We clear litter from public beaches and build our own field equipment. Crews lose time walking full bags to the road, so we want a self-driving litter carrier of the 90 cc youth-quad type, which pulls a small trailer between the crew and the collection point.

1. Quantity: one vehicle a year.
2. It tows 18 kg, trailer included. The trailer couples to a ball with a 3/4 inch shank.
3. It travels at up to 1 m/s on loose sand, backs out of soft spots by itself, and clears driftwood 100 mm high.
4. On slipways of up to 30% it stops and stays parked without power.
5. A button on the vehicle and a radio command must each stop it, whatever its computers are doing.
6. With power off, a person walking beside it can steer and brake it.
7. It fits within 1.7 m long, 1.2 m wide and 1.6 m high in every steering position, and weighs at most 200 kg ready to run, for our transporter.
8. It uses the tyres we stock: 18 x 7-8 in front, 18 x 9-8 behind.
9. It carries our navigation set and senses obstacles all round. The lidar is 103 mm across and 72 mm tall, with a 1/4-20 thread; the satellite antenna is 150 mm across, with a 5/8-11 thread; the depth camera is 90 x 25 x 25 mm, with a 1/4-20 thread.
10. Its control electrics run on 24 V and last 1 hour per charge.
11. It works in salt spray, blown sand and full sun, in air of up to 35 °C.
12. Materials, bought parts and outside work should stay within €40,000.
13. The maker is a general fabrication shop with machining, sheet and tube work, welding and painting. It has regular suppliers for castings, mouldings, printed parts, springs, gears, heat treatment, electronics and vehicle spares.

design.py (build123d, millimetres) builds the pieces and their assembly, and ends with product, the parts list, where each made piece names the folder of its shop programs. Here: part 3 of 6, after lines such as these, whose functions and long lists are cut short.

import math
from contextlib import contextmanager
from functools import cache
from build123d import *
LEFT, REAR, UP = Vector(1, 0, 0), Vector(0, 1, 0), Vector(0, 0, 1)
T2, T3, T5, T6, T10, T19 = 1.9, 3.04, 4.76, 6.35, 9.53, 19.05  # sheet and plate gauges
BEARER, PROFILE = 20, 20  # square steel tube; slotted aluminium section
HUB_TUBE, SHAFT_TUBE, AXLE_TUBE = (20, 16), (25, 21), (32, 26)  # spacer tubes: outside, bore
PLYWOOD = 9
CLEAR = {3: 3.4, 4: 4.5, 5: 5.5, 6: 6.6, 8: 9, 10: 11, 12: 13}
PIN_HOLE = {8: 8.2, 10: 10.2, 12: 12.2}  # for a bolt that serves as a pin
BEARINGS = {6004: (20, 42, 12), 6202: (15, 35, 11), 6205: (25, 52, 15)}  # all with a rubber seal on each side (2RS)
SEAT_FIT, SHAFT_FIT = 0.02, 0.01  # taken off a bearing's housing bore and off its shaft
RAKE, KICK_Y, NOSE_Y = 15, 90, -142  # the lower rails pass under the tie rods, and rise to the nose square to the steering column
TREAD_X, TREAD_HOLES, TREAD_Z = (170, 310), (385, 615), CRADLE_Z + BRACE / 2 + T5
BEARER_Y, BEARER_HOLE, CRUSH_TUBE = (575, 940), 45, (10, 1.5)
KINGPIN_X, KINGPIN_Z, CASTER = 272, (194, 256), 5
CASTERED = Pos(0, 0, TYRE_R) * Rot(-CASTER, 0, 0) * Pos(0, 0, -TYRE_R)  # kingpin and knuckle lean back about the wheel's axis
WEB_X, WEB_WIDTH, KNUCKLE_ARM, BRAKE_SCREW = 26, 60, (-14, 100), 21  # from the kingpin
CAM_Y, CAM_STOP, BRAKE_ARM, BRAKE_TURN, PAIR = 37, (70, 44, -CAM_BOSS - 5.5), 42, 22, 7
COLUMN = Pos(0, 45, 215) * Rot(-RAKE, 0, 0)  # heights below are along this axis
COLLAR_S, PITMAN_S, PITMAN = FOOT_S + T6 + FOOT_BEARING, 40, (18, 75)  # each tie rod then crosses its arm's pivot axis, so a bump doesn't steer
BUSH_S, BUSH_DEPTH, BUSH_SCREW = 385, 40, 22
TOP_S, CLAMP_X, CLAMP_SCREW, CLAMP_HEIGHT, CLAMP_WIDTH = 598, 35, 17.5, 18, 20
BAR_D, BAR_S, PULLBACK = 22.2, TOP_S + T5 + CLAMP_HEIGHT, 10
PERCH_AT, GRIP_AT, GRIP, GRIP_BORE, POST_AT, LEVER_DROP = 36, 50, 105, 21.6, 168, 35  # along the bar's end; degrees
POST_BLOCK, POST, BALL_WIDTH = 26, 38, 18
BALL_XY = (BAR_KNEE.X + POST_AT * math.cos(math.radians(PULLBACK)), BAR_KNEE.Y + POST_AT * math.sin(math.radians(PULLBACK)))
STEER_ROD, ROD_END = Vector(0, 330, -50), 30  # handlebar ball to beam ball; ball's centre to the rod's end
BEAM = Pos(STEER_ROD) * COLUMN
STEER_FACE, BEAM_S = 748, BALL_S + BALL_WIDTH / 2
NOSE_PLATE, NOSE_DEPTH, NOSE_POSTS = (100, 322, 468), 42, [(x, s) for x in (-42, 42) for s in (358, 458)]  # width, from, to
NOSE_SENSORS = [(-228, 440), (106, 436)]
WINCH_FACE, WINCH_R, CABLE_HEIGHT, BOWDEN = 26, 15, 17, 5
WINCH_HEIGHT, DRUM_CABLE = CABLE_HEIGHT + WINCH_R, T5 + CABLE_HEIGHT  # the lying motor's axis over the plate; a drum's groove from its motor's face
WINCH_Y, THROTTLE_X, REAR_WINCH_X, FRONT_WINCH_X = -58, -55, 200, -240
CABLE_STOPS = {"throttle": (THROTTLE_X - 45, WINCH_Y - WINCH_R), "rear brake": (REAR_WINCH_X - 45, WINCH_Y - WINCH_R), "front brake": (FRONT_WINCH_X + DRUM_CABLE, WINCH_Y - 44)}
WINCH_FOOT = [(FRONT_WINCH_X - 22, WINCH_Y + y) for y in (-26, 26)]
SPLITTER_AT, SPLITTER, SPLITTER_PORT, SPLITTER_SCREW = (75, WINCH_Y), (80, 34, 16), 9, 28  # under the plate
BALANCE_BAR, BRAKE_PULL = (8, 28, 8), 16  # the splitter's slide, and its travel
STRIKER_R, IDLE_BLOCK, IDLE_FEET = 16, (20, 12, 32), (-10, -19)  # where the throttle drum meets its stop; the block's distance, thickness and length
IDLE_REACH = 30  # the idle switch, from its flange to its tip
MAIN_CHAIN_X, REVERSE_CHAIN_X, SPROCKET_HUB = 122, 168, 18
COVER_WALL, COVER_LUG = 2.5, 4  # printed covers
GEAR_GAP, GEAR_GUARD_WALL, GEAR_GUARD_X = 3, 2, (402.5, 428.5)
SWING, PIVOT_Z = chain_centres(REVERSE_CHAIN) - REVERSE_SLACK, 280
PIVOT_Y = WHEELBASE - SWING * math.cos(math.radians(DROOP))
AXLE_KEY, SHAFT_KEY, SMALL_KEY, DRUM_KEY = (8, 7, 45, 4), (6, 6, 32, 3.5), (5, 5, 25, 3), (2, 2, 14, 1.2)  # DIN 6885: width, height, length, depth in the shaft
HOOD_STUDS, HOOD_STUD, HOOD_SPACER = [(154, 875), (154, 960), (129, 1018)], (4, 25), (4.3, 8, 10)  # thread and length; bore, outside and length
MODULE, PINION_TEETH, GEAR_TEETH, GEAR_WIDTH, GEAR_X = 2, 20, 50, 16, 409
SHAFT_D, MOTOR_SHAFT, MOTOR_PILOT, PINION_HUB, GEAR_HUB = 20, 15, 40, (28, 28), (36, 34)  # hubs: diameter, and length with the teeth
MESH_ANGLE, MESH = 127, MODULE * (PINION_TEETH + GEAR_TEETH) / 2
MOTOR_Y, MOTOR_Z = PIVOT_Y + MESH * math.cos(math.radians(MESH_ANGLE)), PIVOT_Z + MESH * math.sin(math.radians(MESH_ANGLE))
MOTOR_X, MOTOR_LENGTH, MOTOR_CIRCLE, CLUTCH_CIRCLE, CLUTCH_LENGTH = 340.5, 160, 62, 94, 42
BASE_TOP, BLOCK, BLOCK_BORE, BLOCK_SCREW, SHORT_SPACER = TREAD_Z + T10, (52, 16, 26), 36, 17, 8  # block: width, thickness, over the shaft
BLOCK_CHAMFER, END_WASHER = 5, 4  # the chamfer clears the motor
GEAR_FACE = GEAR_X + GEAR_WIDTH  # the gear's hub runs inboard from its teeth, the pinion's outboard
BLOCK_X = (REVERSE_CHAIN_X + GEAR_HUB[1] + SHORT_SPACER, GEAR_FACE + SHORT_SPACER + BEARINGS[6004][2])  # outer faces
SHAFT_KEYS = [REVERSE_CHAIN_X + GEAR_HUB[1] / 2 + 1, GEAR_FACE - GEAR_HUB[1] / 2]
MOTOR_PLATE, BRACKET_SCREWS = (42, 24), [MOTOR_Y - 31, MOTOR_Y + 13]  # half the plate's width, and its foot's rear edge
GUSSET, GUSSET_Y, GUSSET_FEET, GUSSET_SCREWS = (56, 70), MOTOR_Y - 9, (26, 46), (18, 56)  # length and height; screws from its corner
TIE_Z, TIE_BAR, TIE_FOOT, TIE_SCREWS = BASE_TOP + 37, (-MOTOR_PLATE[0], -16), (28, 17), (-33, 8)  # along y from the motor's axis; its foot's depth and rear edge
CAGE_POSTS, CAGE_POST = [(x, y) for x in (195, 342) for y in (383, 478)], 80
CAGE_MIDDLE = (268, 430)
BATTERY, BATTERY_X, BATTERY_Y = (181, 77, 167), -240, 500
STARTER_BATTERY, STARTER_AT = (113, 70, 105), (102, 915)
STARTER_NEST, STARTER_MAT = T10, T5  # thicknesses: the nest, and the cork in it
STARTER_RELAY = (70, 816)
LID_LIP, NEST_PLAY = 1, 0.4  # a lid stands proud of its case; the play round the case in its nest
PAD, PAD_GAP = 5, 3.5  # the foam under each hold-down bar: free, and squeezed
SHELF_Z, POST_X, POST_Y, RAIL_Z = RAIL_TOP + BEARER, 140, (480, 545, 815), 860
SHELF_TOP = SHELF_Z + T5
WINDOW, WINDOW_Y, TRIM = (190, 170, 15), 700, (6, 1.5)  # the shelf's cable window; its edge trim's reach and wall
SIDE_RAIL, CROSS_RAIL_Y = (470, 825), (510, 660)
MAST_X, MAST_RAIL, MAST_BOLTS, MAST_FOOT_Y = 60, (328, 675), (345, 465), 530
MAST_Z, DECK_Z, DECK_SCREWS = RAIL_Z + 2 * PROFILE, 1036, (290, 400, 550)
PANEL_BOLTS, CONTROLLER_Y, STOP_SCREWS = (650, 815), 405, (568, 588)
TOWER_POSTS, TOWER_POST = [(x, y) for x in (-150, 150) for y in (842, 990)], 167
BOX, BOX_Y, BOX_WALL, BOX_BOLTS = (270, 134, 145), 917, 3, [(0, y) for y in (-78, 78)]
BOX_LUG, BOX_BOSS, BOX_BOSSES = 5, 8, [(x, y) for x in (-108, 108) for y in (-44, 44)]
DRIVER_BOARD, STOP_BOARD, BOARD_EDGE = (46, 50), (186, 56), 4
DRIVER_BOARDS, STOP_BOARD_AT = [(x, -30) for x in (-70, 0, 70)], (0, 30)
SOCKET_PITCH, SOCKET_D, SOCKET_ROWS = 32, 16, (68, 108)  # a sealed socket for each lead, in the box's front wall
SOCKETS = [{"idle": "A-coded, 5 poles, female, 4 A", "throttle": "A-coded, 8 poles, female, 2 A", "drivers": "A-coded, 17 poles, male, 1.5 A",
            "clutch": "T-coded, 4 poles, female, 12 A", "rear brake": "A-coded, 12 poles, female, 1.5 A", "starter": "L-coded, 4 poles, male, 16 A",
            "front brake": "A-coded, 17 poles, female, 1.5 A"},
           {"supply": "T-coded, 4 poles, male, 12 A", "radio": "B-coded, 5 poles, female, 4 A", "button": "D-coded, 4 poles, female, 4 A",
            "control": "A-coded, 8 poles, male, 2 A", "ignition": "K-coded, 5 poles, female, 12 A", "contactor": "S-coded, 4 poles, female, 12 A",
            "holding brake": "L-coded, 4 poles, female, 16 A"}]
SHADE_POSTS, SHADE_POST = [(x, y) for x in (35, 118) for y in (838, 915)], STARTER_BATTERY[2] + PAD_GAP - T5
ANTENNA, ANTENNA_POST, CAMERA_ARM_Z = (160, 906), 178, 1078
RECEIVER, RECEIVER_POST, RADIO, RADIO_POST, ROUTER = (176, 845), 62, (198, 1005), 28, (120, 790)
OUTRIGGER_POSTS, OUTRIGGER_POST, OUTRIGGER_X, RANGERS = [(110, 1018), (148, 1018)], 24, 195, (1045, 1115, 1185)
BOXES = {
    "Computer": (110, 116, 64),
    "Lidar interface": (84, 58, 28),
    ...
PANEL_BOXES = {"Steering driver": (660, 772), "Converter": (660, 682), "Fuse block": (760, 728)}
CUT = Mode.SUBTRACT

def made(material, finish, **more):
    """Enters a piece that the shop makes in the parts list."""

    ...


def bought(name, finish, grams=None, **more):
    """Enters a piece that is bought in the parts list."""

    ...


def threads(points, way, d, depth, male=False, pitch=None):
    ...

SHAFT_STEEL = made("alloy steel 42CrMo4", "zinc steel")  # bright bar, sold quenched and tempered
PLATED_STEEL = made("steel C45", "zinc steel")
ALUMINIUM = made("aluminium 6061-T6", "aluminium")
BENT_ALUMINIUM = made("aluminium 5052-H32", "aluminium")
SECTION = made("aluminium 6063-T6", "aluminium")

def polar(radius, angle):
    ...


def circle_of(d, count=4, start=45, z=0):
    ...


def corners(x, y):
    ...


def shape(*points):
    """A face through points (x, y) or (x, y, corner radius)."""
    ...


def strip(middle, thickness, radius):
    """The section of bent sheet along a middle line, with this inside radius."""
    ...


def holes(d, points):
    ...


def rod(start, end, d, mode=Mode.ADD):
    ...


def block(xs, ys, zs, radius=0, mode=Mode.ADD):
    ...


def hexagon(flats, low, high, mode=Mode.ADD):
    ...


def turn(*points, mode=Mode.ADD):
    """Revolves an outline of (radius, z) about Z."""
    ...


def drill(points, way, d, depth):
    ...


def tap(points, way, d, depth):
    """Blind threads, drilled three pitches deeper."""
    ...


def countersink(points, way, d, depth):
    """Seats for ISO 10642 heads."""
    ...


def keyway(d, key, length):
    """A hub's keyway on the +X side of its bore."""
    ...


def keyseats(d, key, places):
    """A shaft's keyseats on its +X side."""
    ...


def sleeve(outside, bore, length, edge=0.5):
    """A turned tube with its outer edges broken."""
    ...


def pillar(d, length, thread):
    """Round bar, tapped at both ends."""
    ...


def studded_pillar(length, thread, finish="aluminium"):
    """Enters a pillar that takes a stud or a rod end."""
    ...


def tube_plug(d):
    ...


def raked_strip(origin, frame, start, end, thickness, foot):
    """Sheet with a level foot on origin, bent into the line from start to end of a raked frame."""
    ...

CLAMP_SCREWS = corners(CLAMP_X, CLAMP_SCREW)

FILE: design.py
@bought("handlebar grip 22 x 105, open end", "#303034 rubber", 50, material="rubber NR")
def make_grip():
    with BuildPart() as grip:
        turn((GRIP_BORE / 2, 0), (21, 0), (21, 3), (14.5, 6), (16, GRIP / 2, 200), (14.5, GRIP - 6), (17, GRIP - 5), (17, GRIP), (GRIP_BORE / 2, GRIP))
    return grip.part


@bought("ribbed plug for tube 22.2 x 2", "black plastic", 3, material="TPE")
def make_bar_end_plug():
    return tube_plug(BAR_D)


LEVER, LEVER_PIN = "long-pull brake lever with adjuster and clamp-on perch for a 22.2 mm bar", (0, 32, 0)
LEVER_CABLE, LEVER_TURN = BRAKE_ARM, BRAKE_TURN  # from the pin: it pulls the brakes' whole stroke of 16 mm


@bought(LEVER, "aluminium", 90)
def make_lever_perch():
    """The bar lies along X, and the lever stands out along Y."""
    with BuildPart() as perch:
        rod((-10, 0, 0), (10, 0, 0), 33)
        block((-12, 10), (8, 46), (-8, 8), 7)
        wire = LEVER_PIN[1] + LEVER_CABLE
        block((-24, -8), (26, wire + 5), (-6, 6), 3)
        rod((-34, wire, 0), (-20, wire, 0), 8)
        drill([(-34, wire, 0)], LEFT, BOWDEN + 0.2, 26)
        block((-7.5, 11), (23, 60), (-3.1, 3.1), mode=CUT)
        drill([(-12, 0, 0)], LEFT, BAR_D, 24)
        drill([Vector(LEVER_PIN) - UP * 8], UP, 6, 16)
    return perch.part


@bought(LEVER, "aluminium", 65)
def make_brake_lever():
    with BuildPart() as lever:
        with BuildSketch():
            add(shape((-6, -6, 5), (7, -6, 5), (12, 18, 10), (40, 38, 40), (100, 46, 100), (146, 62), (144, 69), (98, 55, 100), (-6, 47, 2)))
        extrude(amount=3, both=True)
        with Locations((147, 66, 0)):
            Sphere(6.5)
        rod((0, 0, -8), (0, 0, 8), 5.94)
    return lever.part


PITMAN_BALL = (COLUMN * Pos(*PITMAN, PITMAN_S - BALL_WIDTH / 2)).position  # both balls hang under their plates
KNUCKLE_BALL = (CASTERED * Pos(KINGPIN_X + KNUCKLE_ARM[0], KNUCKLE_ARM[1], KINGPIN_Z[1] - BALL_WIDTH / 2)).position
TIE_ROD, STEERING_ROD = (KNUCKLE_BALL - PITMAN_BALL).length - 2 * ROD_END, STEER_ROD.length - 2 * ROD_END


@studded_pillar(TIE_ROD, 8, "black anodised aluminium")
def make_tie_rod():
    return pillar(14, TIE_ROD, 8)


@studded_pillar(STEERING_ROD, 8, "black anodised aluminium")
def make_steering_rod():
    return pillar(14, STEERING_ROD, 8)


# ---------------------------------------------------------------- throttle and brake actuators

WINCH_MOTOR = "DC motor 24 V 30 W with planetary gearhead 132:1, 4.5 N m, encoder and index"
WINCH_TAPS = (circle_of(WINCH_FACE), -UP, 3, 6)
DRUM_GROOVE, DRUM_SCREW, DRUM_LENGTH, SHAFT_FLAT = 13, 4, 18, 3.2  # from the hub's face; the flat from the axis
NIPPLE_R, NIPPLE_HOLE, WIRE_SLOT = 10.5, 6.2, 2.4  # for a 6 mm barrel nipple
DRUM_AT = DRUM_CABLE - DRUM_GROOVE
DRUM_KEY_AT = DRUM_AT + DRUM_LENGTH / 2


def gearmotor_output(d, inside, length):
    """An output shaft on its bearing collar, behind the face at z = 0."""
    turn((0, -inside + 0.1), (d / 2 + 2.9, -inside + 0.1), (d / 2 + 2.9, -4.1), (d / 2 - 0.02, -4.1), (d / 2 - 0.02, length - 0.5), (d / 2 - 0.5, length), (0, length))


def gearmotor_bore(d, inside):
    turn((0, -inside), (d / 2 + 3, -inside), (d / 2 + 3, -4), (d / 2 + 0.01, -4), (d / 2 + 0.01, 10), (0, 10), mode=CUT)


@bought(WINCH_MOTOR, "stainless steel", 480, threads=threads(*WINCH_TAPS))
def make_cable_motor():
    with BuildPart() as motor:
        turn((0, 2), (9, 2), (9, 0), (18, 0), (19, -1), (19, -42), (17.5, -42), (17.5, -44), (18.5, -44), (18.5, -104), (16, -106), (16, -118, 2), (0, -118))
        block((-7, 7), (-4, 4), (-123, -117))
        gearmotor_bore(8, 14)
        drill(*WINCH_TAPS)
    return motor.part


@bought(WINCH_MOTOR, "steel", 25)
def make_cable_motor_shaft():
    with BuildPart() as shaft:
        gearmotor_output(8, 14, 27)
        block((-5, 5), (SHAFT_FLAT, 5), (6, 28), mode=CUT)
        keyseats(8, DRUM_KEY, [DRUM_KEY_AT])
    return shaft.part


@ALUMINIUM
def make_cable_drum():
    floor, rim, low, high = WINCH_R - BOWDEN / 2, WINCH_R + 3, DRUM_GROOVE - 3, DRUM_GROOVE + 3
    with BuildPart() as drum:
        turn((4, 0), (9.5, 0), (10, 0.5), (10, low - 2), (rim, low - 2), (rim, low), (floor, low), (floor, high), (rim, high), (rim, DRUM_LENGTH), (4, DRUM_LENGTH))
        keyway(8, DRUM_KEY, DRUM_LENGTH)
        drill([(0, 10, DRUM_SCREW)], -REAR, 4, 10)
        drill([(NIPPLE_R, 0, DRUM_LENGTH)], -UP, NIPPLE_HOLE, DRUM_LENGTH)  # the nipple slides in under the groove's floor,
        block((NIPPLE_R, rim + 1), (-WIRE_SLOT / 2, WIRE_SLOT / 2), (high, DRUM_LENGTH), mode=CUT)  # and its wire through the outer flange
    return drum.part


STOP_BAR, ADJUSTER = 16, (20, 9)  # the stop's square bar; the adjuster's thread and head
STOP_THREAD = ([(-STOP_BAR / 2, 0, CABLE_HEIGHT)], LEFT, 8, STOP_BAR)


@made("aluminium 6061-T6", "aluminium", threads=threads(*STOP_THREAD))
def make_cable_stop():
    """The casing's adjuster screws into it along X."""
    half = STOP_BAR / 2
    with BuildPart() as stop:
        block((-half, half), (-half, half), (0, CABLE_HEIGHT + half))
        tap([(0, 0, 0)], UP, 4, 7)
        drill(*STOP_THREAD)
    return stop.part

STRIKER_Z = DRUM_AT + DRUM_SCREW - T5  # over the plate
IDLE_THREAD = ([(0, 0, STRIKER_Z)], LEFT, 8, IDLE_BLOCK[1])
IDLE_AT = Vector(THROTTLE_X + IDLE_BLOCK[0], WINCH_Y + STRIKER_R)


@made("aluminium 6061-T6", "aluminium", threads=threads(*IDLE_THREAD))
def make_idle_block():
    """The idle switch screws through it along X, up to its flange."""
    _, thick, length = IDLE_BLOCK
    with BuildPart() as holder:
        block((0, thick), (STRIKER_Z - length, STRIKER_Z), (0, 2 * STRIKER_Z))
        tap([(thick / 2, y, 0) for y in IDLE_FEET], UP, 4, 8)
        drill(*IDLE_THREAD)
    return holder.part


@bought("flanged stop bolt M8x30 with a sealed switch in its hardened tip, 24 V, closed when touched", "stainless steel", 22, threads=threads([(0, 0, 8)], UP, 8, IDLE_REACH - 8, male=True))
def make_idle_switch():
    """The throttle drum's stop and its home: the starter works only while the drum lies against it."""
    with BuildPart() as switch:
        turn((0, 0), (2.5, 0), (3, 0.5), (3, 8), (4, 8), (4, IDLE_REACH), (6.5, IDLE_REACH), (6.5, IDLE_REACH + 2), (3, IDLE_REACH + 2), (3, 46), (0, 46))
        hexagon(10, IDLE_REACH + 2, IDLE_REACH + 8)
    return switch.part


SPLITTER_UNIT = "brake cable splitter, two cables in and two out, with balance bar"
SPLITTER_TAPS = ([(x, 0, 0) for x in (-SPLITTER_SCREW, SPLITTER_SCREW)], -UP, 4, 7)


@bought(SPLITTER_UNIT, "black anodised aluminium", 85, threads=threads(*SPLITTER_TAPS))
def make_cable_splitter():
    """Either wire that goes in draws the balance bar, and slides free when the other does; both front brakes get the same pull."""
    length, width, height = SPLITTER
    with BuildPart() as splitter:
        block((-length / 2, length / 2), (-width / 2, width / 2), (-height, 0), 3)
        for y in (-SPLITTER_PORT, SPLITTER_PORT):
            rod((-length / 2 - 8, y, -height / 2), (length / 2 + 8, y, -height / 2), 8)
        drill([(-length / 2 - 8, y, -height / 2) for y in (-SPLITTER_PORT, SPLITTER_PORT)], LEFT, BOWDEN + 0.4, length + 16)
        with Locations((0, 0, -height / 2)):
            Box(BALANCE_BAR[0] + BRAKE_PULL + 0.1, BALANCE_BAR[1] + 0.2, BALANCE_BAR[2] + 0.2, mode=CUT)
        drill(*SPLITTER_TAPS)
    return splitter.part


@bought(SPLITTER_UNIT, "steel", 14)
def make_balance_bar():
    with BuildPart() as bar:
        Box(*BALANCE_BAR)
    return bar.part


@bought("barrel adjuster M8 for 5 mm Bowden casing", "zinc steel", 7, threads=threads([(0, 0, 0)], -UP, 8, ADJUSTER[0], male=True))
def make_cable_adjuster():
    thread, head = ADJUSTER
    bore = BOWDEN / 2 + 0.1
    with BuildPart() as adjuster:
        turn((bore, -thread), (4, -thread), (4, 0), (5.5, 0), (5.5, head, 1), (bore, head))
    return adjuster.part


STOP_FEET = [*CABLE_STOPS.values(), *[(IDLE_AT.X + IDLE_BLOCK[1] / 2, IDLE_AT.Y + y) for y in IDLE_FEET]]
SPLITTER_FEET = [Vector(SPLITTER_AT) + Vector(p) for p in SPLITTER_TAPS[0]]


@ALUMINIUM
def make_actuator_plate():
    front, back, wing = WINCH_Y - 28, WINCH_Y + 34, CLAMP_X + 16
    with BuildPart() as plate:
        with BuildSketch():
            add(shape((FRONT_WINCH_X - 122, front, 6), (FRONT_WINCH_X - 40, front, 6), (FRONT_WINCH_X - 30, front - 26, 6), (FRONT_WINCH_X + 42, front - 26, 3), (FRONT_WINCH_X + 52, front, 6),
                      (REAR_WINCH_X + 24, front, 20), (REAR_WINCH_X + 24, back, 20), (wing, back, 10), (wing, 29, 8), (-wing, 29, 8), (-wing, back, 10), (FRONT_WINCH_X - 122, back + 2, 6)))
            holes(CLEAR[6], CLAMP_SCREWS)
            holes(CLEAR[4], STOP_FEET + SPLITTER_FEET)
            holes(CLEAR[5], WINCH_FOOT)
            holes(18.2, [(THROTTLE_X, WINCH_Y), (REAR_WINCH_X, WINCH_Y)])
            holes(CLEAR[3], [Vector(x, WINCH_Y) + p for x in (THROTTLE_X, REAR_WINCH_X) for p in WINCH_TAPS[0]])
        extrude(amount=T5)
    return plate.part


@made("aluminium 5052-H32", "dark grey paint")
def make_brake_motor_bracket():
    """The foot lies under the motor, toward -Y; the motor's face is on y = 0."""
    with BuildPart() as bracket:
        with BuildSketch(Plane.YZ):
            add(strip([(-32, T3 / 2), (T3 / 2, T3 / 2), (T3 / 2, WINCH_HEIGHT + 20)], T3, 4))
        extrude(amount=33, both=True)
        drill([(0, 0, WINCH_HEIGHT)], REAR, 18.2, T3)
        drill([(p.X, 0, WINCH_HEIGHT + p.Y) for p in WINCH_TAPS[0]], REAR, CLEAR[3], T3)
        drill([(y - WINCH_Y, x - FRONT_WINCH_X, 0) for x, y in WINCH_FOOT], UP, CLEAR[5], T3)
    return bracket.part


# ---------------------------------------------------------------- steering actuator

STEER_MOTOR = "DC motor 24 V 100 W with planetary gearhead 353:1, 30 N m, and encoder"
STEER_TAPS = (circle_of(40), -UP, 5, 10)
LIMITER_AT, LIMITER_BORE = 12, 28
STEER_KEY_AT, STEER_SHAFT = LIMITER_AT + LIMITER_BORE / 2 - 0.5, LIMITER_AT + LIMITER_BORE - 0.5
LIMITER_LENGTH = BEAM_S - STEER_FACE - LIMITER_AT
LIMITER_TAPS = (circle_of(36, z=LIMITER_LENGTH), -UP, 5, 12)


@bought(STEER_MOTOR, "stainless steel", 1900, threads=threads(*STEER_TAPS))
def make_steering_motor():
    with BuildPart() as motor:
        turn((0, 3), (14, 3), (14, 0), (25, 0), (26, -1), (26, -82), (24, -82), (24, -85), (25, -85), (25, -172), (21, -174), (21, -192, 3), (0, -192))
        block((-9, 9), (-5, 5), (-198, -190))
        gearmotor_bore(15, 22)
        drill(*STEER_TAPS)
    return motor.part


@bought(STEER_MOTOR, "steel", 110, threads=threads([(0, 0, STEER_SHAFT)], -UP, 6, 16))
def make_steering_motor_shaft():
    with BuildPart() as shaft:
        gearmotor_output(15, 22, STEER_SHAFT)
        rod((0, 0, 3.5), (0, 0, LIMITER_AT), 20)
        keyseats(15, SMALL_KEY, [STEER_KEY_AT])
        drill([(0, 0, STEER_SHAFT)], -UP, 6, 16)
    return shaft.part


@bought("sealed friction torque limiter, set to slip at 24 N m, bore 15", "blackened steel", 480, threads=threads(*LIMITER_TAPS))
def make_torque_limiter():
    """It goes on holding its torque while a knock makes it slip, and grips again wherever it stands."""
    with BuildPart() as limiter:
        turn((7.51, 0), (22, 0), (22, 8), (28, 8), (28, 24), (24, 24), (24, LIMITER_LENGTH), (11, LIMITER_LENGTH), (11, LIMITER_BORE), (7.51, LIMITER_BORE))
        keyway(15, SMALL_KEY, LIMITER_BORE)
        drill(*LIMITER_TAPS)
    return limiter.part


STEER_PLATE_AT = Vector(0, CROSS_RAIL_Y[0], MAST_Z)
MAGNET, ANGLE_SENSOR, ANGLE_GAP = 7, (30, 12), 1.5  # the magnet's head; the sensor's diameter and height; between them
ANGLE_RISE = BEAM_S + T10 + MAGNET + ANGLE_GAP + ANGLE_SENSOR[1] - STEER_FACE - T5  # from the motor plate to the sensor's back
ANGLE_POST, ANGLE_END, ANGLE_FEET, ANGLE_TAPS = 54, 78, [(-8, 70), (8, 70)], ([(-10, 0, 0), (10, 0, 0)], -UP, 3, 7)


@BENT_ALUMINIUM
def make_steering_motor_plate():
    s, frame = STEER_FACE + T5 / 2, Pos(-STEER_PLATE_AT) * BEAM
    with BuildPart() as plate:
        with BuildSketch(Plane.YZ):
            add(raked_strip(STEER_PLATE_AT, BEAM, (0, s), (ANGLE_END, s), T5, -22))
        extrude(amount=MAST_X + PROFILE / 2, both=True)
        for side in (-1, 1):
            block(sorted((side * (MAST_X - PROFILE / 2 - 6), side * 80)), (9, 150), (-60, 20), mode=CUT)
        drill([(frame * Pos(0, 0, STEER_FACE)).position], BEAM.z_axis.direction, 28.2, T5)
        drill([(frame * Pos(p + UP * STEER_FACE)).position for p in STEER_TAPS[0]], BEAM.z_axis.direction, CLEAR[5], T5)
        drill([(frame * Pos(x, y, STEER_FACE)).position for x, y in ANGLE_FEET], BEAM.z_axis.direction, CLEAR[4], T5)
        drill([(-MAST_X, 0, 0), (MAST_X, 0, 0)], UP, CLEAR[5], T5)
    return plate.part


@BENT_ALUMINIUM
def make_angle_sensor_bracket():
    """Stands behind the beam's sweep, and reaches over its middle."""
    with BuildPart() as bracket:
        with BuildSketch(Plane.YZ):
            add(strip([(ANGLE_END, T3 / 2), (ANGLE_POST, T3 / 2), (ANGLE_POST, ANGLE_RISE + T3 / 2), (-16, ANGLE_RISE + T3 / 2)], T3, 4))
        extrude(amount=ANGLE_SENSOR[0] / 2, both=True)
        drill(ANGLE_FEET, UP, CLEAR[4], T3)
        drill([(x, y, ANGLE_RISE) for x, y, _ in ANGLE_TAPS[0]], UP, CLEAR[3], T3)
    return bracket.part


@bought("touchless absolute angle sensor 12 V, sealed, 14 bit", "black plastic", 30, threads=threads(*ANGLE_TAPS))
def make_angle_sensor():
    """It reads the beam itself, beyond the limiter, so the wheels' angle is known at power-up and after a slip."""
    d, height = ANGLE_SENSOR
    with BuildPart() as sensor:
        turn((0, -height), (d / 2, -height, 1.5), (d / 2, 0), (0, 0))
        rod((0, 0, -height / 2), (0, -d / 2 - 5, -height / 2), 7)
        drill(*ANGLE_TAPS)
    return sensor.part


@bought("position magnet in an M6 screw, for a touchless angle sensor", "stainless steel", 8, threads=threads([(0, 0, 0)], -UP, 6, 8, male=True))
def make_angle_magnet():
    with BuildPart() as magnet:
        rod((0, 0, 0), (0, 0, -8), 6)
        hexagon(13, 0, MAGNET)
    return magnet.part


@made("aluminium 6061-T6", "#24242c paint", threads=threads([(0, 0, 0)], UP, 6, T10))
def make_steering_beam():
    x, y = BALL_XY
    with BuildPart() as beam:
        with BuildSketch():
            add(shape((0, -31, 60), (x + 13, y - 9, 9), (x + 11, y + 12, 9), (0, 26, 80), (-x - 11, y + 12, 9), (-x - 13, y - 9, 9)))
            holes(PIN_HOLE[8], [(-x, y), (x, y)])
            holes(CLEAR[5], circle_of(36))
            holes(6, [(0, 0)])
        extrude(amount=T10)
    return beam.part


# ---------------------------------------------------------------- nose box and sensor bar


@made("aluminium 5052-H32", "white paint")
def make_nose_plate():
    width, low, high = NOSE_PLATE
    with BuildPart() as plate:
        with BuildSketch():
            with Locations((0, (low + high) / 2 - BUSH_S)):
                RectangleRounded(width, high - low, 3)
            holes(CLEAR[4], [(x, s - BUSH_S) for x, s in NOSE_POSTS])
        extrude(amount=T3)
    return plate.part


def ears(box, at=(0, 0)):
    """The two flange holes of a bought box."""
    reach = BOXES[box][0] / 2 + 6
    return [Vector(at) + LEFT * k * reach for k in (-1, 1)]


IGNITION_S = 425


@made("aluminium 5052-H32", "white paint")
def make_nose_back_plate():
    width, _, high = NOSE_PLATE
    with BuildPart() as plate:
        with BuildSketch():
            add(shape((-width / 2, NOSE_POSTS[0][1] - 7 - BUSH_S, 3), (width / 2, NOSE_POSTS[0][1] - 7 - BUSH_S, 3), (width / 2, high - BUSH_S, 3), (-width / 2, high - BUSH_S, 3)))
            holes(CLEAR[8], [(-BUSH_SCREW, 0), (BUSH_SCREW, 0)])
            holes(CLEAR[4], ears("Ignition unit", (0, IGNITION_S - BUSH_S)))
            holes(CLEAR[4], [(x, s - BUSH_S) for x, s in NOSE_POSTS])
        extrude(amount=T3)
    return plate.part


@ALUMINIUM
def make_nose_post():
    return pillar(8, NOSE_DEPTH, 4)


RANGER_SCREW = 11
RANGER_TAPS = ([(-RANGER_SCREW, 0, 0), (RANGER_SCREW, 0, 0)], UP, 3, 8)


@made("aluminium 6061-T6", "dark grey paint")
def make_sensor_bar():
    (right, right_up), (left, left_up) = [(x, s - BUSH_S) for x, s in NOSE_SENSORS]
    with BuildPart() as bar:
        with BuildSketch():
            add(shape((-70, -9, 20), (62, -9, 10), (left + 17, left_up - 18, 4), (left + 17, left_up + 8, 3), (left - 17, left_up + 8, 3), (left - 17, left_up - 12, 4), (56, 9, 10),
                      (-68, 9, 20), (right + 17, right_up - 10, 4), (right + 17, right_up + 8, 3), (right - 17, right_up + 8, 3), (right - 17, right_up - 12, 4)))
            holes(CLEAR[8], [(-BUSH_SCREW, 0), (BUSH_SCREW, 0)])
            holes(CLEAR[3], [(x + k * RANGER_SCREW, s - BUSH_S) for x, s in NOSE_SENSORS for k in (-1, 1)])
        extrude(amount=T6)
    return bar.part


SENSOR_DIP = RAKE + 15  # against the raked bar, so that it looks down at the sand ahead


@bought("ultrasonic range sensor 12 V with 30 degree head, rear screws", "grey plastic", 35, threads=threads(*RANGER_TAPS))
def make_nose_sensor():
    face = Pos(0, 0, 22) * Rot(SENSOR_DIP, 0, 0)
    with BuildPart() as sensor:
        block((-19, 19), (-20, 20), (0, 28), 3)
        split(bisect_by=Plane(face), keep=Keep.BOTTOM)
        with BuildSketch(Plane(face)):
            Circle(9)
            Circle(7, mode=CUT)
        extrude(amount=4)
        drill(*RANGER_TAPS)
    return sensor.part


@bought("ultrasonic range sensor 12 V, foot screws", "white plastic", 35, threads=threads(*RANGER_TAPS))
def make_rear_sensor():
    with BuildPart() as sensor:
        block((-21, 21), (-11, 11), (0, 38), 3)
        drill([(0, -11, 21)], REAR, 19, 12)
        block((-9, 9), (-5, 5), (38, 50), 2)
        drill(*RANGER_TAPS)
    return sensor.part


# ---------------------------------------------------------------- reverse drive

REVERSE_MOTOR = "DC motor 24 V 250 W with planetary gearhead 39:1, 24 N m, and encoder"
REVERSE_TAPS, CLUTCH_KEY_AT = (circle_of(MOTOR_CIRCLE, start=0), -UP, 6, 12), 28.5
CLUTCH_UNIT = "electromagnetic tooth clutch 24 V 11 W, 50 N m, enclosed, open without power"
CLUTCH_X, CLUTCH_FACE, CLUTCH_TEETH, CLUTCH_TOOTH = MOTOR_X + T19, 24, 12, 2
PINION_AT = GEAR_X - CLUTCH_X
PINION_KEY_AT, ARMATURE_END = PINION_AT + PINION_HUB[1] / 2, PINION_AT + PINION_HUB[1] - 0.5
SPIGOT = MOTOR_PILOT / 2 - 0.01  # gearhead and clutch each stand 4 deep in the plate's one bore, which centres them on each other


@bought(REVERSE_MOTOR, "stainless steel", 4400, threads=threads(*REVERSE_TAPS))
def make_reverse_motor():
    with BuildPart() as motor:
        turn((0, 4), (SPIGOT - 0.5, 4), (SPIGOT, 3.5), (SPIGOT, 0), (39.5, 0), (40.5, -1), (40.5, -20), (39, -21), (40.5, -22), (40.5, -46), (35, -48), (35, -150), (34, -151), (35, -152),
             (35, -MOTOR_LENGTH, 3), (0, -MOTOR_LENGTH))
        block((-10, 10), (34, 42), (-148, -130), 2)  # socket
        for p in circle_of(81, 8, 22.5):
            rod(p * 0.96 - UP * 34, p * 1.02 - UP * 34, 6, CUT)  # the gearhead's sunk screws
        gearmotor_bore(15, 25)
        drill(*REVERSE_TAPS)
    return motor.part


@bought(REVERSE_MOTOR, "steel", 100)
def make_reverse_motor_shaft():
    with BuildPart() as shaft:
        gearmotor_output(15, 25, 42.5)
        keyseats(15, SMALL_KEY, [CLUTCH_KEY_AT])
    return shaft.part


@bought(CLUTCH_UNIT, "#55504c paint", 750)
def make_clutch_housing():
    with BuildPart() as housing:
        block((-40, 40), (-40, 40), (0, 5), 6)
        turn((0, 5), (39, 5), (39, 18), (36, 18), (36, 22), (39, 22), (39, 34), (22, CLUTCH_LENGTH - 2), (22, CLUTCH_LENGTH), (0, CLUTCH_LENGTH))
        turn((0, -4), (SPIGOT - 0.5, -4), (SPIGOT, -3.5), (SPIGOT, 0), (0, 0))
        turn((0, -4), (14, -4), (14, 8), (33, 8), (33, 32), (10, 32), (10, CLUTCH_LENGTH), (0, CLUTCH_LENGTH), mode=CUT)
        drill(circle_of(CLUTCH_CIRCLE), UP, CLEAR[5], 5)
    return housing.part


def clutch_teeth(start, shift):
    """A ring of face teeth from this height, turned by a share of their pitch."""
    pitch = 360 / CLUTCH_TEETH
    section = Plane.XZ * shape((26, start), (32, start), (32, start + CLUTCH_TOOTH), (26, start + CLUTCH_TOOTH))
    for k in range(CLUTCH_TEETH):
        revolve(Rot(0, 0, (k + shift) * pitch) * section, Axis.Z, pitch / 2 - 0.5)


@bought(CLUTCH_UNIT, "steel", 420)
def make_clutch_rotor():
    with BuildPart() as rotor:
        turn((7.51, -4), (13.96, -4), (13.96, 8.1), (32, 8.1), (32, CLUTCH_FACE), (7.51, CLUTCH_FACE))
        clutch_teeth(CLUTCH_FACE, 0)
        keyway(15, SMALL_KEY, CLUTCH_FACE)
    return rotor.part


@bought(CLUTCH_UNIT, "steel", 330, threads=threads([(0, 0, ARMATURE_END)], -UP, 6, 18))
def make_clutch_armature():
    end, seat, face = ARMATURE_END, (MOTOR_SHAFT - SHAFT_FIT) / 2, CLUTCH_FACE + CLUTCH_TOOTH + 0.2
    with BuildPart() as armature:
        turn((0, face), (32, face), (32, 31.9), (9.97, 31.9), (9.97, CLUTCH_LENGTH + 0.1), (14, CLUTCH_LENGTH + 0.1), (14, PINION_AT), (seat, PINION_AT), (seat, end), (0, end))
        clutch_teeth(face - CLUTCH_TOOTH, 0.5)
        keyseats(MOTOR_SHAFT, SMALL_KEY, [PINION_KEY_AT])
        drill([(0, 0, end)], -UP, 6, 18)
    return armature.part


BACKLASH = 0.15


def spur_gear(teeth, hub, bore, key):
    """Involute teeth at 20 degrees, one on +X, and a hub as long as the key needs."""
    pitch = MODULE * teeth / 2
    base, root, tip = pitch * math.cos(math.radians(20)), pitch - 1.25 * MODULE, pitch + MODULE
    involute = lambda r: math.degrees(math.tan(a := math.acos(min(base / r, 1))) - a)
    half = lambda r: math.degrees((math.pi * MODULE / 2 - BACKLASH) / 2 / pitch) + involute(pitch) - involute(r)
    start, step, edges = pitch - 0.85 * MODULE, 360 / teeth, []
    radii = [start + (tip - start) * k / 4 for k in range(5)]
    toe = half(start) + math.degrees(0.55 / root)
    tooth = [Edge.make_spline([polar(r, side * half(r)) for r in radii]) for side in (-1, 1)]
    tooth += [Edge.make_three_point_arc(polar(root, side * toe), polar(root + 0.25, side * (half(start) + math.degrees(0.18 / root))), polar(start, side * half(start))) for side in (-1, 1)]
    tooth += [Edge.make_three_point_arc(polar(tip, -half(tip)), polar(tip, 0), polar(tip, half(tip))), Edge.make_line(polar(root, toe), polar(root, step - toe))]
    for k in range(teeth):
        edges += [edge.rotate(Axis.Z, k * step) for edge in tooth]
    with BuildPart() as gear:
        extrude(Face(Wire(edges)), GEAR_WIDTH, dir=UP)
        rod((0, 0, 0), (0, 0, hub[1]), hub[0])
        drill([(0, 0, 0)], UP, bore + 0.02, hub[1])
        keyway(bore, key, hub[1])
    return gear.part


@made("case-hardening steel 16MnCr5", "blackened steel")
def make_reverse_pinion():
    return spur_gear(PINION_TEETH, PINION_HUB, MOTOR_SHAFT, SMALL_KEY)


@made("case-hardening steel 16MnCr5", "blackened steel")
def make_reverse_gear():
    return spur_gear(GEAR_TEETH, GEAR_HUB, SHAFT_D, SHAFT_KEY)


SHAFT_FROM, SHAFT_TO = REVERSE_CHAIN_X + 0.5, BLOCK_X[1] - 0.5


@SHAFT_STEEL
def make_countershaft():
    length, r = SHAFT_TO - SHAFT_FROM, (SHAFT_D - SHAFT_FIT) / 2
    with BuildPart() as shaft:
        turn((0, 0), (r - 0.5, 0), (r, 0.5), (r, length - 0.5), (r - 0.5, length), (0, length))
        tap([(0, 0, 0)], UP, 6, 18)
        tap([(0, 0, length)], -UP, 6, 18)
        keyseats(SHAFT_D, SHAFT_KEY, [x - SHAFT_FROM for x in SHAFT_KEYS])
    return shaft.part


@PLATED_STEEL
def make_end_washer():
    """One at each end of the countershaft; between them they clamp sprocket, spacers, gear and both inner rings."""
    return sleeve(SHAFT_TUBE[0], CLEAR[6], END_WASHER, 0.3)


@ALUMINIUM
def make_short_spacer():
    return sleeve(*SHAFT_TUBE, SHORT_SPACER, 0.3)


@ALUMINIUM
def make_long_spacer():
    return sleeve(*SHAFT_TUBE, GEAR_FACE - GEAR_HUB[1] - BLOCK_X[0] - BEARINGS[6004][2], 0.3)


@ALUMINIUM
def make_bearing_block():
    """The bearing goes in from z = 0; the threads in its edges take the gear tie and the covers."""
    width, thick, over = BLOCK
    drop, (_, outside, deep) = PIVOT_Z - BASE_TOP, BEARINGS[6004]
    with BuildPart() as holder:
        with BuildSketch():
            half = [(width / 2, -drop), (width / 2, over - BLOCK_CHAMFER), (width / 2 - BLOCK_CHAMFER, over)]
            add(shape(*half, *[(-x, y) for x, y in reversed(half)]))
        extrude(amount=thick)
        seat = (outside - SEAT_FIT) / 2
        turn((0, 0), (seat + 0.5, 0), (seat, 0.5), (seat, deep), (BLOCK_BORE / 2, deep), (BLOCK_BORE / 2, thick), (0, thick), mode=CUT)
        tap([(x, -drop, thick / 2) for x in (-BLOCK_SCREW, BLOCK_SCREW)], REAR, 8, 18)
        for side in (-1, 1):
            tap([(side * width / 2, TIE_Z - PIVOT_Z, thick / 2)], LEFT * -side, 6, 14)
    return holder.part


@made("aluminium 6061-T6", "black anodised aluminium")
def make_reverse_motor_plate():
    """From the motor's axis; the motor bears on z = 0 and the clutch on the other face. It is thick so that the overhung pinion doesn't twist it."""
    drop, (half, heel) = MOTOR_Z - BASE_TOP, MOTOR_PLATE
    with BuildPart() as plate:
        with BuildSketch():
            add(shape((-half, -drop), (heel, -drop), (heel, -48, 6), (half, -40, 6), (half, half, 8), (-half, half, 8)))
            holes(MOTOR_PILOT, [(0, 0)])
            holes(5, circle_of(CLUTCH_CIRCLE))
            holes(CLEAR[5], [(GUSSET_Y - MOTOR_Y, z - drop) for z in GUSSET_SCREWS])
            holes(CLEAR[6], [(y, TIE_Z - MOTOR_Z) for y in TIE_SCREWS])
        extrude(amount=T19)
        countersink([p + UP * T19 for p in REVERSE_TAPS[0]], -UP, 6, T19)
        tap([(y - MOTOR_Y, -drop, T19 / 2) for y in BRACKET_SCREWS], REAR, 8, 18)
    return plate.part


TIE_END = (BLOCK_X[1] - CLUTCH_X, PIVOT_Y - BLOCK[0] / 2 - MOTOR_Y)  # the outer bearing block's front corner


@made("aluminium 6061-T6", "black anodised aluminium")
def make_gear_tie():
    """Runs from the motor plate's face round the gear to the outer bearing block, so that the tooth force doesn't pass through the base.
    At 24 N m the centres open by 0.05 and the axes skew by less than 1 mrad."""
    (front, back), (foot, heel), (end, seat) = TIE_BAR, TIE_FOOT, TIE_END
    leg = end - BLOCK[1]
    with BuildPart() as tie:
        extrude(shape((0, front), (end, front, 2), (end, seat), (leg, seat), (leg, back, 3), (foot, back, 10), (foot, heel, 5), (0, heel)), T19, dir=UP)
        tap([(0, y, T19 / 2) for y in TIE_SCREWS], LEFT, 6, 18)
        drill([(end - BLOCK[1] / 2, front, T19 / 2)], REAR, CLEAR[6], seat - front)
    return tie.part


@made("PA12", "black plastic")
def make_gear_guard():
    """From the countershaft: a cup over both gears, which slides on over the outer bearing block and is screwed to its rear edge."""
    depth, (width, thick, over), wall = GEAR_GUARD_X[1] - GEAR_GUARD_X[0], BLOCK, GEAR_GUARD_WALL
    wheels = [(Vector(), MODULE * (GEAR_TEETH + 2) + 2 * GEAR_GAP), (polar(MESH, MESH_ANGLE), MODULE * (PINION_TEETH + 2) + 2 * GEAR_GAP)]
    face, screw, play = BLOCK_X[1] - GEAR_GUARD_X[0], TIE_Z - PIVOT_Z, 0.3
    with BuildPart() as guard:
        for centre, d in wheels:
            rod(centre, centre + UP * depth, d + 2 * wall)
        for centre, d in wheels:
            drill([centre], UP, d, depth - wall)
        block((-width / 2 - wall - play, width / 2 + COVER_LUG), (-10, over + wall + play), (depth, face - thick / 2), 2)  # a saddle on the block
        block((width / 2, width / 2 + COVER_LUG), (screw - 9, 0), (depth, face))
        block((-width / 2 - play, width / 2), (BASE_TOP - PIVOT_Z, over + play), (depth - wall, face), mode=CUT)
        block((-width / 2 - play, width / 2), (BASE_TOP - PIVOT_Z, 0), (0, depth), mode=CUT)
        drill([wheels[1][0]], UP, PINION_HUB[0] + GEAR_GAP, depth)
        drill([(width / 2, screw, face - thick / 2)], LEFT, CLEAR[6], COVER_LUG)
        drill([(width / 2 + COVER_LUG, screw, face - thick / 2)], LEFT, WASHERS[6][1] + 0.4, 30)  # room for the washer
    return guard.part


@ALUMINIUM
def make_motor_gusset():
    """Under the motor, from the corner between base and motor plate; it takes the moment of the overhung pinion."""
    length, height = GUSSET
    with BuildPart() as gusset:
        with BuildSketch():
            add(shape((0, 0), (length, 0), (length, 22, 5), (22, height, 5), (0, height)))
        extrude(amount=T10)
        tap([(x, 0, T10 / 2) for x in GUSSET_FEET], REAR, 5, 13)
        tap([(0, z, T10 / 2) for z in GUSSET_SCREWS], LEFT, 5, 13)
    return gusset.part


BLOCK_FEET = [(x, PIVOT_Y + y) for x in (BLOCK_X[0] + BLOCK[1] / 2, BLOCK_X[1] - BLOCK[1] / 2) for y in (-BLOCK_SCREW, BLOCK_SCREW)]
PLATE_FEET, BRACKET_FEET = [(MOTOR_X + T19 / 2, y) for y in BRACKET_SCREWS], [(MOTOR_X - x, GUSSET_Y) for x in GUSSET_FEET]
TREAD_SCREWS = [(x, y) for x in TREAD_X for y in TREAD_HOLES]
BASE_AT = Vector(MOTOR_X, MOTOR_Y)


def local(points, origin, z=0):
    return [Vector(p) - Vector(origin) + UP * z for p in points]


@made("aluminium 6061-T6", "#e6e4e0 paint")
def make_reverse_base():
    back, out = PIVOT_Y + BLOCK[0] / 2 + 3, BLOCK_X[1] + 4
    outline = [(156, 372, 5), (351, 372, 5), (351, 530, 8), (368, 548, 8), (380, 596, 12), (out, PIVOT_Y - BLOCK[0] / 2 - 3, 3), (out, back, 2), (190, back, 5), (156, 626, 5)]
    with BuildPart() as base:
        with BuildSketch():
            add(shape(*[(x - BASE_AT.X, y - BASE_AT.Y, r) for x, y, r in outline]))
            holes(8, local(TREAD_SCREWS, BASE_AT))
            holes(4, local(ears("Reverse driver", CAGE_MIDDLE), BASE_AT))
        extrude(amount=T10)
        countersink(local(BLOCK_FEET + PLATE_FEET, BASE_AT), UP, 8, T10)
        countersink(local(BRACKET_FEET + CAGE_POSTS, BASE_AT), UP, 5, T10)
    return base.part


@ALUMINIUM
def make_cage_post():
    return pillar(10, CAGE_POST, 5)


@made("aluminium 6061-T6", "#e6e4e0 paint")
def make_cage_lid():
    with BuildPart() as lid:
        with BuildSketch():
            RectangleRounded(166, 113, 5)
            holes(CLEAR[5], local(CAGE_POSTS, CAGE_MIDDLE))
            holes(4, ears("Contactor"))
        extrude(amount=T6)
    return lid.part


# ---------------------------------------------------------------- batteries

BATTERY_POSTS = [(BATTERY_X, BATTERY_Y + k * (BATTERY[1] + 10)) for k in (-1, 1)]
STARTER_POSTS = [(STARTER_AT[0], STARTER_AT[1] + k * (STARTER_BATTERY[0] / 2 + 9)) for k in (-1, 1)]
TRAY_BOLTS = [(x + BATTERY_X, y - BATTERY_Y) for x, y in TREAD_SCREWS]


def battery(size):
    length, width, height = size
    with BuildPart() as case:
        block((LID_LIP - length / 2, length / 2 - LID_LIP), (LID_LIP - width / 2, width / 2 - LID_LIP), (0, height - 14), 4)
        block((-length / 2, length / 2), (-width / 2, width / 2), (height - 14, height), 4)
        for side in (-1, 1):
            rod((side * (length / 2 - 14), width / 2 - 12, height), (side * (length / 2 - 14), width / 2 - 12, height + 9), 12)
    return case.part


@bought("sealed lead-acid battery 12 V 20 Ah", "#202022 plastic", 6200)
def make_main_battery():
    return battery(BATTERY)


@bought("sealed lead-acid starter battery 12 V 5 Ah", "#2a282c plastic", 2000)
def make_starter_battery():
    return battery(STARTER_BATTERY)


def nest_opening(x, y):
    RectangleRounded(x - 2 * (LID_LIP - NEST_PLAY), y - 2 * (LID_LIP - NEST_PLAY), 3, mode=CUT)


def tray_outline():
    return RectangleRounded(BATTERY[0] + 20, TREAD_HOLES[1] - TREAD_HOLES[0] + 24, 6)


@ALUMINIUM
def make_battery_tray():
    with BuildPart() as tray:
        with BuildSketch():
            tray_outline()
            holes(CLEAR[8], TRAY_BOLTS)
        extrude(amount=T5)
        countersink(local(BATTERY_POSTS, (BATTERY_X, BATTERY_Y)), UP, 5, T5)
    return tray.part


@ALUMINIUM
def make_battery_nest():
    with BuildPart() as nest:
        with BuildSketch():
            tray_outline()
            nest_opening(BATTERY[0], 2 * BATTERY[1])
            holes(CLEAR[8], TRAY_BOLTS)
            holes(CLEAR[5], local(BATTERY_POSTS, (BATTERY_X, BATTERY_Y)))
        extrude(amount=T5)
    return nest.part


@made("acetal (POM)", "black plastic")
def make_starter_battery_nest():
    length, width, _ = STARTER_BATTERY
    with BuildPart() as nest:
        with BuildSketch():
            RectangleRounded(width + 12, length + 12, 6)
            SlotOverall(length + 36, 18, rotation=90)
            nest_opening(width, length)
            holes(CLEAR[5], local(STARTER_POSTS, STARTER_AT))
        extrude(amount=STARTER_NEST)
    return nest.part


@made("cork", "cork")
def make_starter_battery_mat():
    """Lies in the nest, and keeps the shelf's warmth from the battery's floor"""
    length, width, _ = STARTER_BATTERY
    with BuildPart() as mat:
        with BuildSketch():
            RectangleRounded(width - 2 * LID_LIP, length - 2 * LID_LIP, 4)
        extrude(amount=STARTER_MAT)
    return mat.part


@ALUMINIUM
def make_battery_post():
    return pillar(12, BATTERY[2] + PAD_GAP - T5, 5)


@ALUMINIUM
def make_short_post():
    return pillar(10, SHADE_POST, 5)


def hold_down(posts, taps=()):
    span = posts[1][1] - posts[0][1]
    with BuildPart() as bar:
        with BuildSketch():
            RectangleRounded(18, span + 18, 5)
            holes(CLEAR[5], [(0, -span / 2), (0, span / 2)])
            if taps:
                holes(4, taps)
        extrude(amount=T5)
    return bar.part


@made("aluminium 6061-T6", "black paint")  # the coat insulates it between the terminals
def make_battery_bar():
    return hold_down(BATTERY_POSTS, [(0, ear.X) for ear in ears("Main breaker")])


@bought("self-adhesive EPDM foam strip 100 x 18 x 5", "black rubber", 3, material="foam")
def make_battery_pad():
    with BuildPart() as pad:
        block((-9, 9), (-50, 50), (-PAD, 0))
    return pad.part


@made("aluminium 6061-T6", "white paint")
def make_starter_battery_bar():
    return hold_down(STARTER_POSTS, [(0, ear.X) for ear in ears("Key switch")])


# ---------------------------------------------------------------- upper frame

PROFILE_BORE, PROFILE_THREAD = 4.2, 14


def profile(length, across=(), upright=(), tapped=False):
    """Slotted section 20 x 20 with 6 mm slots, along Z; cross holes run along X and along Y."""
    half = PROFILE / 2
    slot = shape((half + 1, -3), (half + 1, 3), (half - 1.8, 3), (half - 1.8, 5.6, 0.4), (6.9, 5.6, 0.4), (4, 2.7, 0.4), (4, -2.7, 0.4), (6.9, -5.6, 0.4), (half - 1.8, -5.6, 0.4), (half - 1.8, -3))
    with BuildPart() as section:
        with BuildSketch():
            RectangleRounded(PROFILE, PROFILE, 1.5)
            add([Rot(0, 0, 90 * k) * slot for k in range(4)], mode=CUT)
            Circle(PROFILE_BORE / 2, mode=CUT)
        extrude(amount=length)
        drill([(-half, 0, z) for z in across], LEFT, CLEAR[5], PROFILE)
        drill([(0, -half, z) for z in upright], REAR, CLEAR[5], PROFILE)
        if tapped:
            drill([(0, 0, 0), (0, 0, length - PROFILE_THREAD)], UP, 5, PROFILE_THREAD)
    return section.part


@SECTION
def make_frame_post():
    return profile(RAIL_Z - SHELF_TOP, across=[z - SHELF_TOP for z in PANEL_BOLTS], tapped=True)


@made("aluminium 6063-T6", "black anodised aluminium")
def make_side_rail():
    start, end = SIDE_RAIL
    return profile(end - start, across=[y - start for y in CROSS_RAIL_Y], upright=[y - start for y in POST_Y])

@made("aluminium 6063-T6", "black anodised aluminium")
def make_cross_rail():
    half = POST_X - PROFILE / 2
    return profile(2 * half, upright=[half - MAST_X, half + MAST_X], tapped=True)


@made("aluminium 6063-T6", "black anodised aluminium")
def make_mast_rail():
    start, end = MAST_RAIL
    return profile(end - start, across=[y - start for y in MAST_BOLTS], upright=[y - start for y in (*CROSS_RAIL_Y, CONTROLLER_Y)])


MAST_SIDE_X = MAST_X + PROFILE / 2 + T10 / 2
POST_FEET = [(s * POST_X, y) for s in (-1, 1) for y in POST_Y]
MAST_FEET = [(s * MAST_SIDE_X, MAST_FOOT_Y) for s in (-1, 1)]
SHELF_BOLTS = [(s * BEARER_HOLE, y) for s in (-1, 1) for y in BEARER_Y]
SHELF_AT = (0, BEARER_Y[0])


@made("aluminium 6061-T6", "#4a4a4e paint")
def make_shelf():
    with BuildPart() as shelf:
        with BuildSketch():
            with Locations((0, 750 - SHELF_AT[1])):
                RectangleRounded(322, 564, 8)
            with Locations((0, WINDOW_Y - SHELF_AT[1])):
                RectangleRounded(*WINDOW, mode=CUT)
            holes(4, local(ears("Starter relay", STARTER_RELAY), SHELF_AT))
            holes(CLEAR[5], local(POST_FEET + MAST_FEET + TOWER_POSTS + STARTER_POSTS + OUTRIGGER_POSTS, SHELF_AT))
            holes(CLEAR[6], local(SHELF_BOLTS, SHELF_AT))
            holes(CLEAR[4], local(HOOD_STUDS, SHELF_AT))
        extrude(amount=T5)
    return shelf.part


@bought("rubber edge trim for 5 mm plate, 0.7 m", "black rubber", 35, material="rubber EPDM")
def make_edge_trim():
    """Keeps the leads off the cut edge of the shelf's window."""
    (x, y, radius), (reach, wall) = WINDOW, TRIM
    with BuildPart() as trim:
        block((-x / 2 - reach, x / 2 + reach), (-y / 2 - reach, y / 2 + reach), (-wall, T5 + wall), radius + reach)
        block((-x, x), (-y, y), (0.1, T5 - 0.1), mode=CUT)  # the lips pinch the plate
        block((-x / 2, x / 2), (-y / 2, y / 2), (0, T5), radius)
        block((wall - x / 2, x / 2 - wall), (wall - y / 2, y / 2 - wall), (-wall, T5 + wall), radius - wall, CUT)
    return trim.part


@made("aluminium 6061-T6", "#9a9a9c paint")
def make_mast_side():
    """Two struts lean forward to the deck, and a brace runs back down to the shelf; from the front bolt."""
    top, low, rail, foot = DECK_Z, DECK_Z - 16, MAST_Z, SHELF_TOP
    outline = [(326, RAIL_Z + PROFILE, 3), (345, RAIL_Z + PROFILE, 3), (MAST_FOOT_Y - 14, foot + 14, 10), (MAST_FOOT_Y - 14, foot), (MAST_FOOT_Y + 12, foot), (MAST_FOOT_Y + 12, foot + 16, 10),
               (372, RAIL_Z + PROFILE, 3), (482, RAIL_Z + PROFILE, 3), (482, rail + 2, 5), (404, low, 3), (598, low, 2), (598, top, 2), (248, top, 2), (248, low, 5), (326, rail, 5)]
    window = [(354, rail + 2, 4), (452, rail + 2, 3), (374, low, 4), (277, low, 3)]
    origin = Vector(MAST_BOLTS[0], RAIL_Z + 1.5 * PROFILE)
    with BuildPart() as side:
        with BuildSketch():
            add(Pos(-origin) * shape(*outline))
            add(Pos(-origin) * shape(*window), mode=CUT)
            holes(CLEAR[5], [(y - origin.X, 0) for y in MAST_BOLTS])
            holes(CLEAR[4], local([(y, DECK_Z - 8) for y in STOP_SCREWS], origin))
        extrude(amount=T10)
        tap(local([(y, top) for y in DECK_SCREWS], origin, T10 / 2), -REAR, 4, 9)
        tap(local([(MAST_FOOT_Y, foot)], origin, T10 / 2), REAR, 5, 12)
    return side.part


PANEL_AT = (POST_Y[1], PANEL_BOLTS[0])


@made("aluminium 5052-H32", "#77787c paint")
def make_side_panel():
    span, rise = POST_Y[2] - POST_Y[1], PANEL_BOLTS[1] - PANEL_BOLTS[0]
    with BuildPart() as panel:
        with BuildSketch():
            with Locations((span / 2, rise / 2)):
                RectangleRounded(span + 20, rise + 20, 5)
            with Locations((24, rise / 2)):
                RectangleRounded(28, rise - 24, 6, mode=CUT)
            holes(CLEAR[5], [(x, y) for x in (0, span) for y in (0, rise)])
            holes(CLEAR[4], local([p for box, at in PANEL_BOXES.items() for p in ears(box, at)], PANEL_AT))
        extrude(amount=T3)
    return panel.part


@studded_pillar(TOWER_POST, 5)
def make_tower_post():
    return pillar(12, TOWER_POST, 5)


@made("plywood", "plywood")
def make_box_tray():
    with BuildPart() as tray:
        with BuildSketch():
            RectangleRounded(330, 180, 8)
            holes(CLEAR[5], local(TOWER_POSTS, (0, BOX_Y)) + BOX_BOLTS)
        extrude(amount=PLYWOOD)
    return tray.part


ENCLOSURE_SCREWS = corners(BOX[0] / 2 - 7, BOX[1] / 2 - 7)
BOSS_TAPS = ([(x, y, BOX_WALL + BOX_BOSS) for x, y in BOX_BOSSES], -UP, 4, BOX_BOSS)
SOCKET_SPOTS = {lead: Vector(SOCKET_PITCH * (k - 3), -BOX[1] / 2, z) for row, z in zip(SOCKETS, SOCKET_ROWS) for k, lead in enumerate(row)}
SOCKET_INSIDE, SOCKET_OUTSIDE = 10, 30


@bought("clear polycarbonate enclosure 270 x 134 x 145, IP67, with lid seal, outside lugs and fourteen M16 knock-outs", "clear", 850, material="PC",
        threads=threads([(x, y, BOX[2]) for x, y in ENCLOSURE_SCREWS], -UP, 4, 12) + threads(*BOSS_TAPS))
def make_board_box():
    x, y = BOX[0] / 2, BOX[1] / 2
    with BuildPart() as box:
        block((-x, x), (-y, y), (0, BOX[2]), 7)
        block((-14, 14), (BOX_BOLTS[0][1] - 9, BOX_BOLTS[1][1] + 9), (0, BOX_LUG), 6)
        block((BOX_WALL - x, x - BOX_WALL), (BOX_WALL - y, y - BOX_WALL), (BOX_WALL, BOX[2]), 4, CUT)
        for u, v in ENCLOSURE_SCREWS:
            rod((u, v, BOX[2] - 25), (u, v, BOX[2]), 11)
        for u, v in BOX_BOSSES:
            rod((u, v, 0), (u, v, BOX_WALL + BOX_BOSS), 11)
        drill([(u, v, BOX[2]) for u, v in ENCLOSURE_SCREWS], -UP, 4, 12)
        drill(*BOSS_TAPS)
        drill(SOCKET_SPOTS.values(), REAR, SOCKET_D + 0.2, BOX_WALL)
        drill(BOX_BOLTS, UP, CLEAR[5], BOX_LUG)
    return box.part


@cache
def make_panel_socket():
    with BuildPart() as socket:
        turn((0, -SOCKET_INSIDE), (SOCKET_D / 2, -SOCKET_INSIDE), (SOCKET_D / 2, 0), (6, 4), (6, 7), (7.5, 7), (7.5, 18), (6.5, 18), (5, SOCKET_OUTSIDE), (0, SOCKET_OUTSIDE))
        hexagon(19, 0, 4)
    return socket.part


def panel_socket(lead):
    """Enters the socket of this lead in the parts list."""
    name = f"M12 panel socket, {(SOCKETS[0] | SOCKETS[1])[lead]}, IP67, with O-ring, M16x1.5 shank and the plug that fits it"
    shank = threads([(0, 0, 0)], -UP, SOCKET_D, SOCKET_INSIDE, male=True, pitch=1.5)
    return stock(lead.capitalize() + " socket", name, make_panel_socket, finish="black plastic", grams=24, threads=shank)


@bought("gland lock nut M16x1.5", "brass", 4, threads=threads([(0, 0, 0)], UP, SOCKET_D, 4, pitch=1.5))
def make_socket_nut():
    with BuildPart() as nut:
        hexagon(19, 0, 4)
        drill([(0, 0, 0)], UP, SOCKET_D, 4)
    return nut.part


@bought("clear polycarbonate enclosure lid 270 x 134", "clear", 150, material="PC")
def make_board_box_lid():
    with BuildPart() as lid:
        block((-BOX[0] / 2, BOX[0] / 2), (-BOX[1] / 2, BOX[1] / 2), (0, 4), 7)
        drill(ENCLOSURE_SCREWS, UP, CLEAR[4], 4)
    return lid.part


def board_holes(size, at=(0, 0)):
    return [Vector(at) + Vector(p) for p in corners(size[0] / 2 - BOARD_EDGE, size[1] / 2 - BOARD_EDGE)]


BOARD_SCREWS = board_holes(STOP_BOARD, STOP_BOARD_AT) + [p for at in DRIVER_BOARDS for p in board_holes(DRIVER_BOARD, at)]
CARRIER_FLOOR, CARRIER_BOSS, BOARD = 4, 11, 1.6


@made("PA12", "white plastic")
def make_board_carrier():
    with BuildPart() as carrier:
        with BuildSketch():
            RectangleRounded(234, 119, 8)
            holes(26, DRIVER_BOARDS + [(x, STOP_BOARD_AT[1]) for x in (-70, -35, 0, 35, 70)])
            holes(CLEAR[4], BOX_BOSSES)
        extrude(amount=CARRIER_FLOOR)
        with BuildSketch():
            with Locations(*BOARD_SCREWS):
                Circle(3.5)
            with Locations(*[Vector(STOP_BOARD_AT) + REAR * side * (STOP_BOARD[1] / 2 - 1) for side in (-1, 1)]):
                Rectangle(STOP_BOARD[0] - 24, 2)  # ribs bear the stop board's edges when its plugs are pushed in
        extrude(amount=CARRIER_BOSS)
        drill(BOARD_SCREWS, UP, 2.3, CARRIER_BOSS)
    return carrier.part


def circuit_board(size):
    with BuildPart() as board:
        with BuildSketch():
            Rectangle(*size)
            holes(3.2, board_holes(size))
        extrude(amount=BOARD)
    return board.part


@made("FR4", "green plastic")
def make_driver_board():
    return circuit_board(DRIVER_BOARD)


@made("FR4", "green plastic")
def make_stop_board():
    return circuit_board(STOP_BOARD)


RECEIVER_FEET = [(RECEIVER[0] + x, RECEIVER[1] - 10) for x in (-4, 20)]
RADIO_FEET = [(RADIO[0], RADIO[1] + y) for y in (-12, 12)]


@made("aluminium 6061-T6", "#e6e4e0 paint")
def make_tower_roof():
    outline = [(-162, 828, 6), (70, 828, 10), (70, 764, 6), (162, 764, 6), (206, 826, 6), (210, 1028, 6), (184, 1028, 6), (160, 1002, 10), (-162, 1002, 6)]
    with BuildPart() as roof:
        with BuildSketch():
            add(Pos(0, -BOX_Y) * shape(*outline))
            holes(CLEAR[5], local(TOWER_POSTS + SHADE_POSTS, (0, BOX_Y)))
            holes(CLEAR[8], local([ANTENNA], (0, BOX_Y)))
            holes(CLEAR[4], local(RECEIVER_FEET + RADIO_FEET, (0, BOX_Y)))
            holes(4, local(ears("Router", ROUTER), (0, BOX_Y)))
        extrude(amount=T5)
    return roof.part


SHADE_AT = (66, 850)


@made("plywood", "plywood")
def make_sun_shade():
    with BuildPart() as shade:
        with BuildSketch():
            RectangleRounded(140, 170, 6)
            holes(CLEAR[5], local(SHADE_POSTS, SHADE_AT))
        extrude(amount=PLYWOOD)
    return shade.part


ANTENNA_THREAD = (ANTENNA_POST + 4, ANTENNA_POST + 18)  # 5/8-11 UNC, the surveyor's standard


@made("aluminium 6061-T6", "aluminium", threads=threads([(0, 0, ANTENNA_THREAD[0])], UP, 15.875, 14, male=True))
def make_antenna_post():
    start, end = ANTENNA_THREAD
    with BuildPart() as post:
        turn((0, 0), (10.5, 0), (11, 0.5), (11, ANTENNA_POST), (6.4, ANTENNA_POST), (6.4, start), (7.9375, start), (7.9375, end - 1.6), (6.3, end), (0, end))
        tap([(0, 0, 0)], UP, 8, 18)
    return post.part
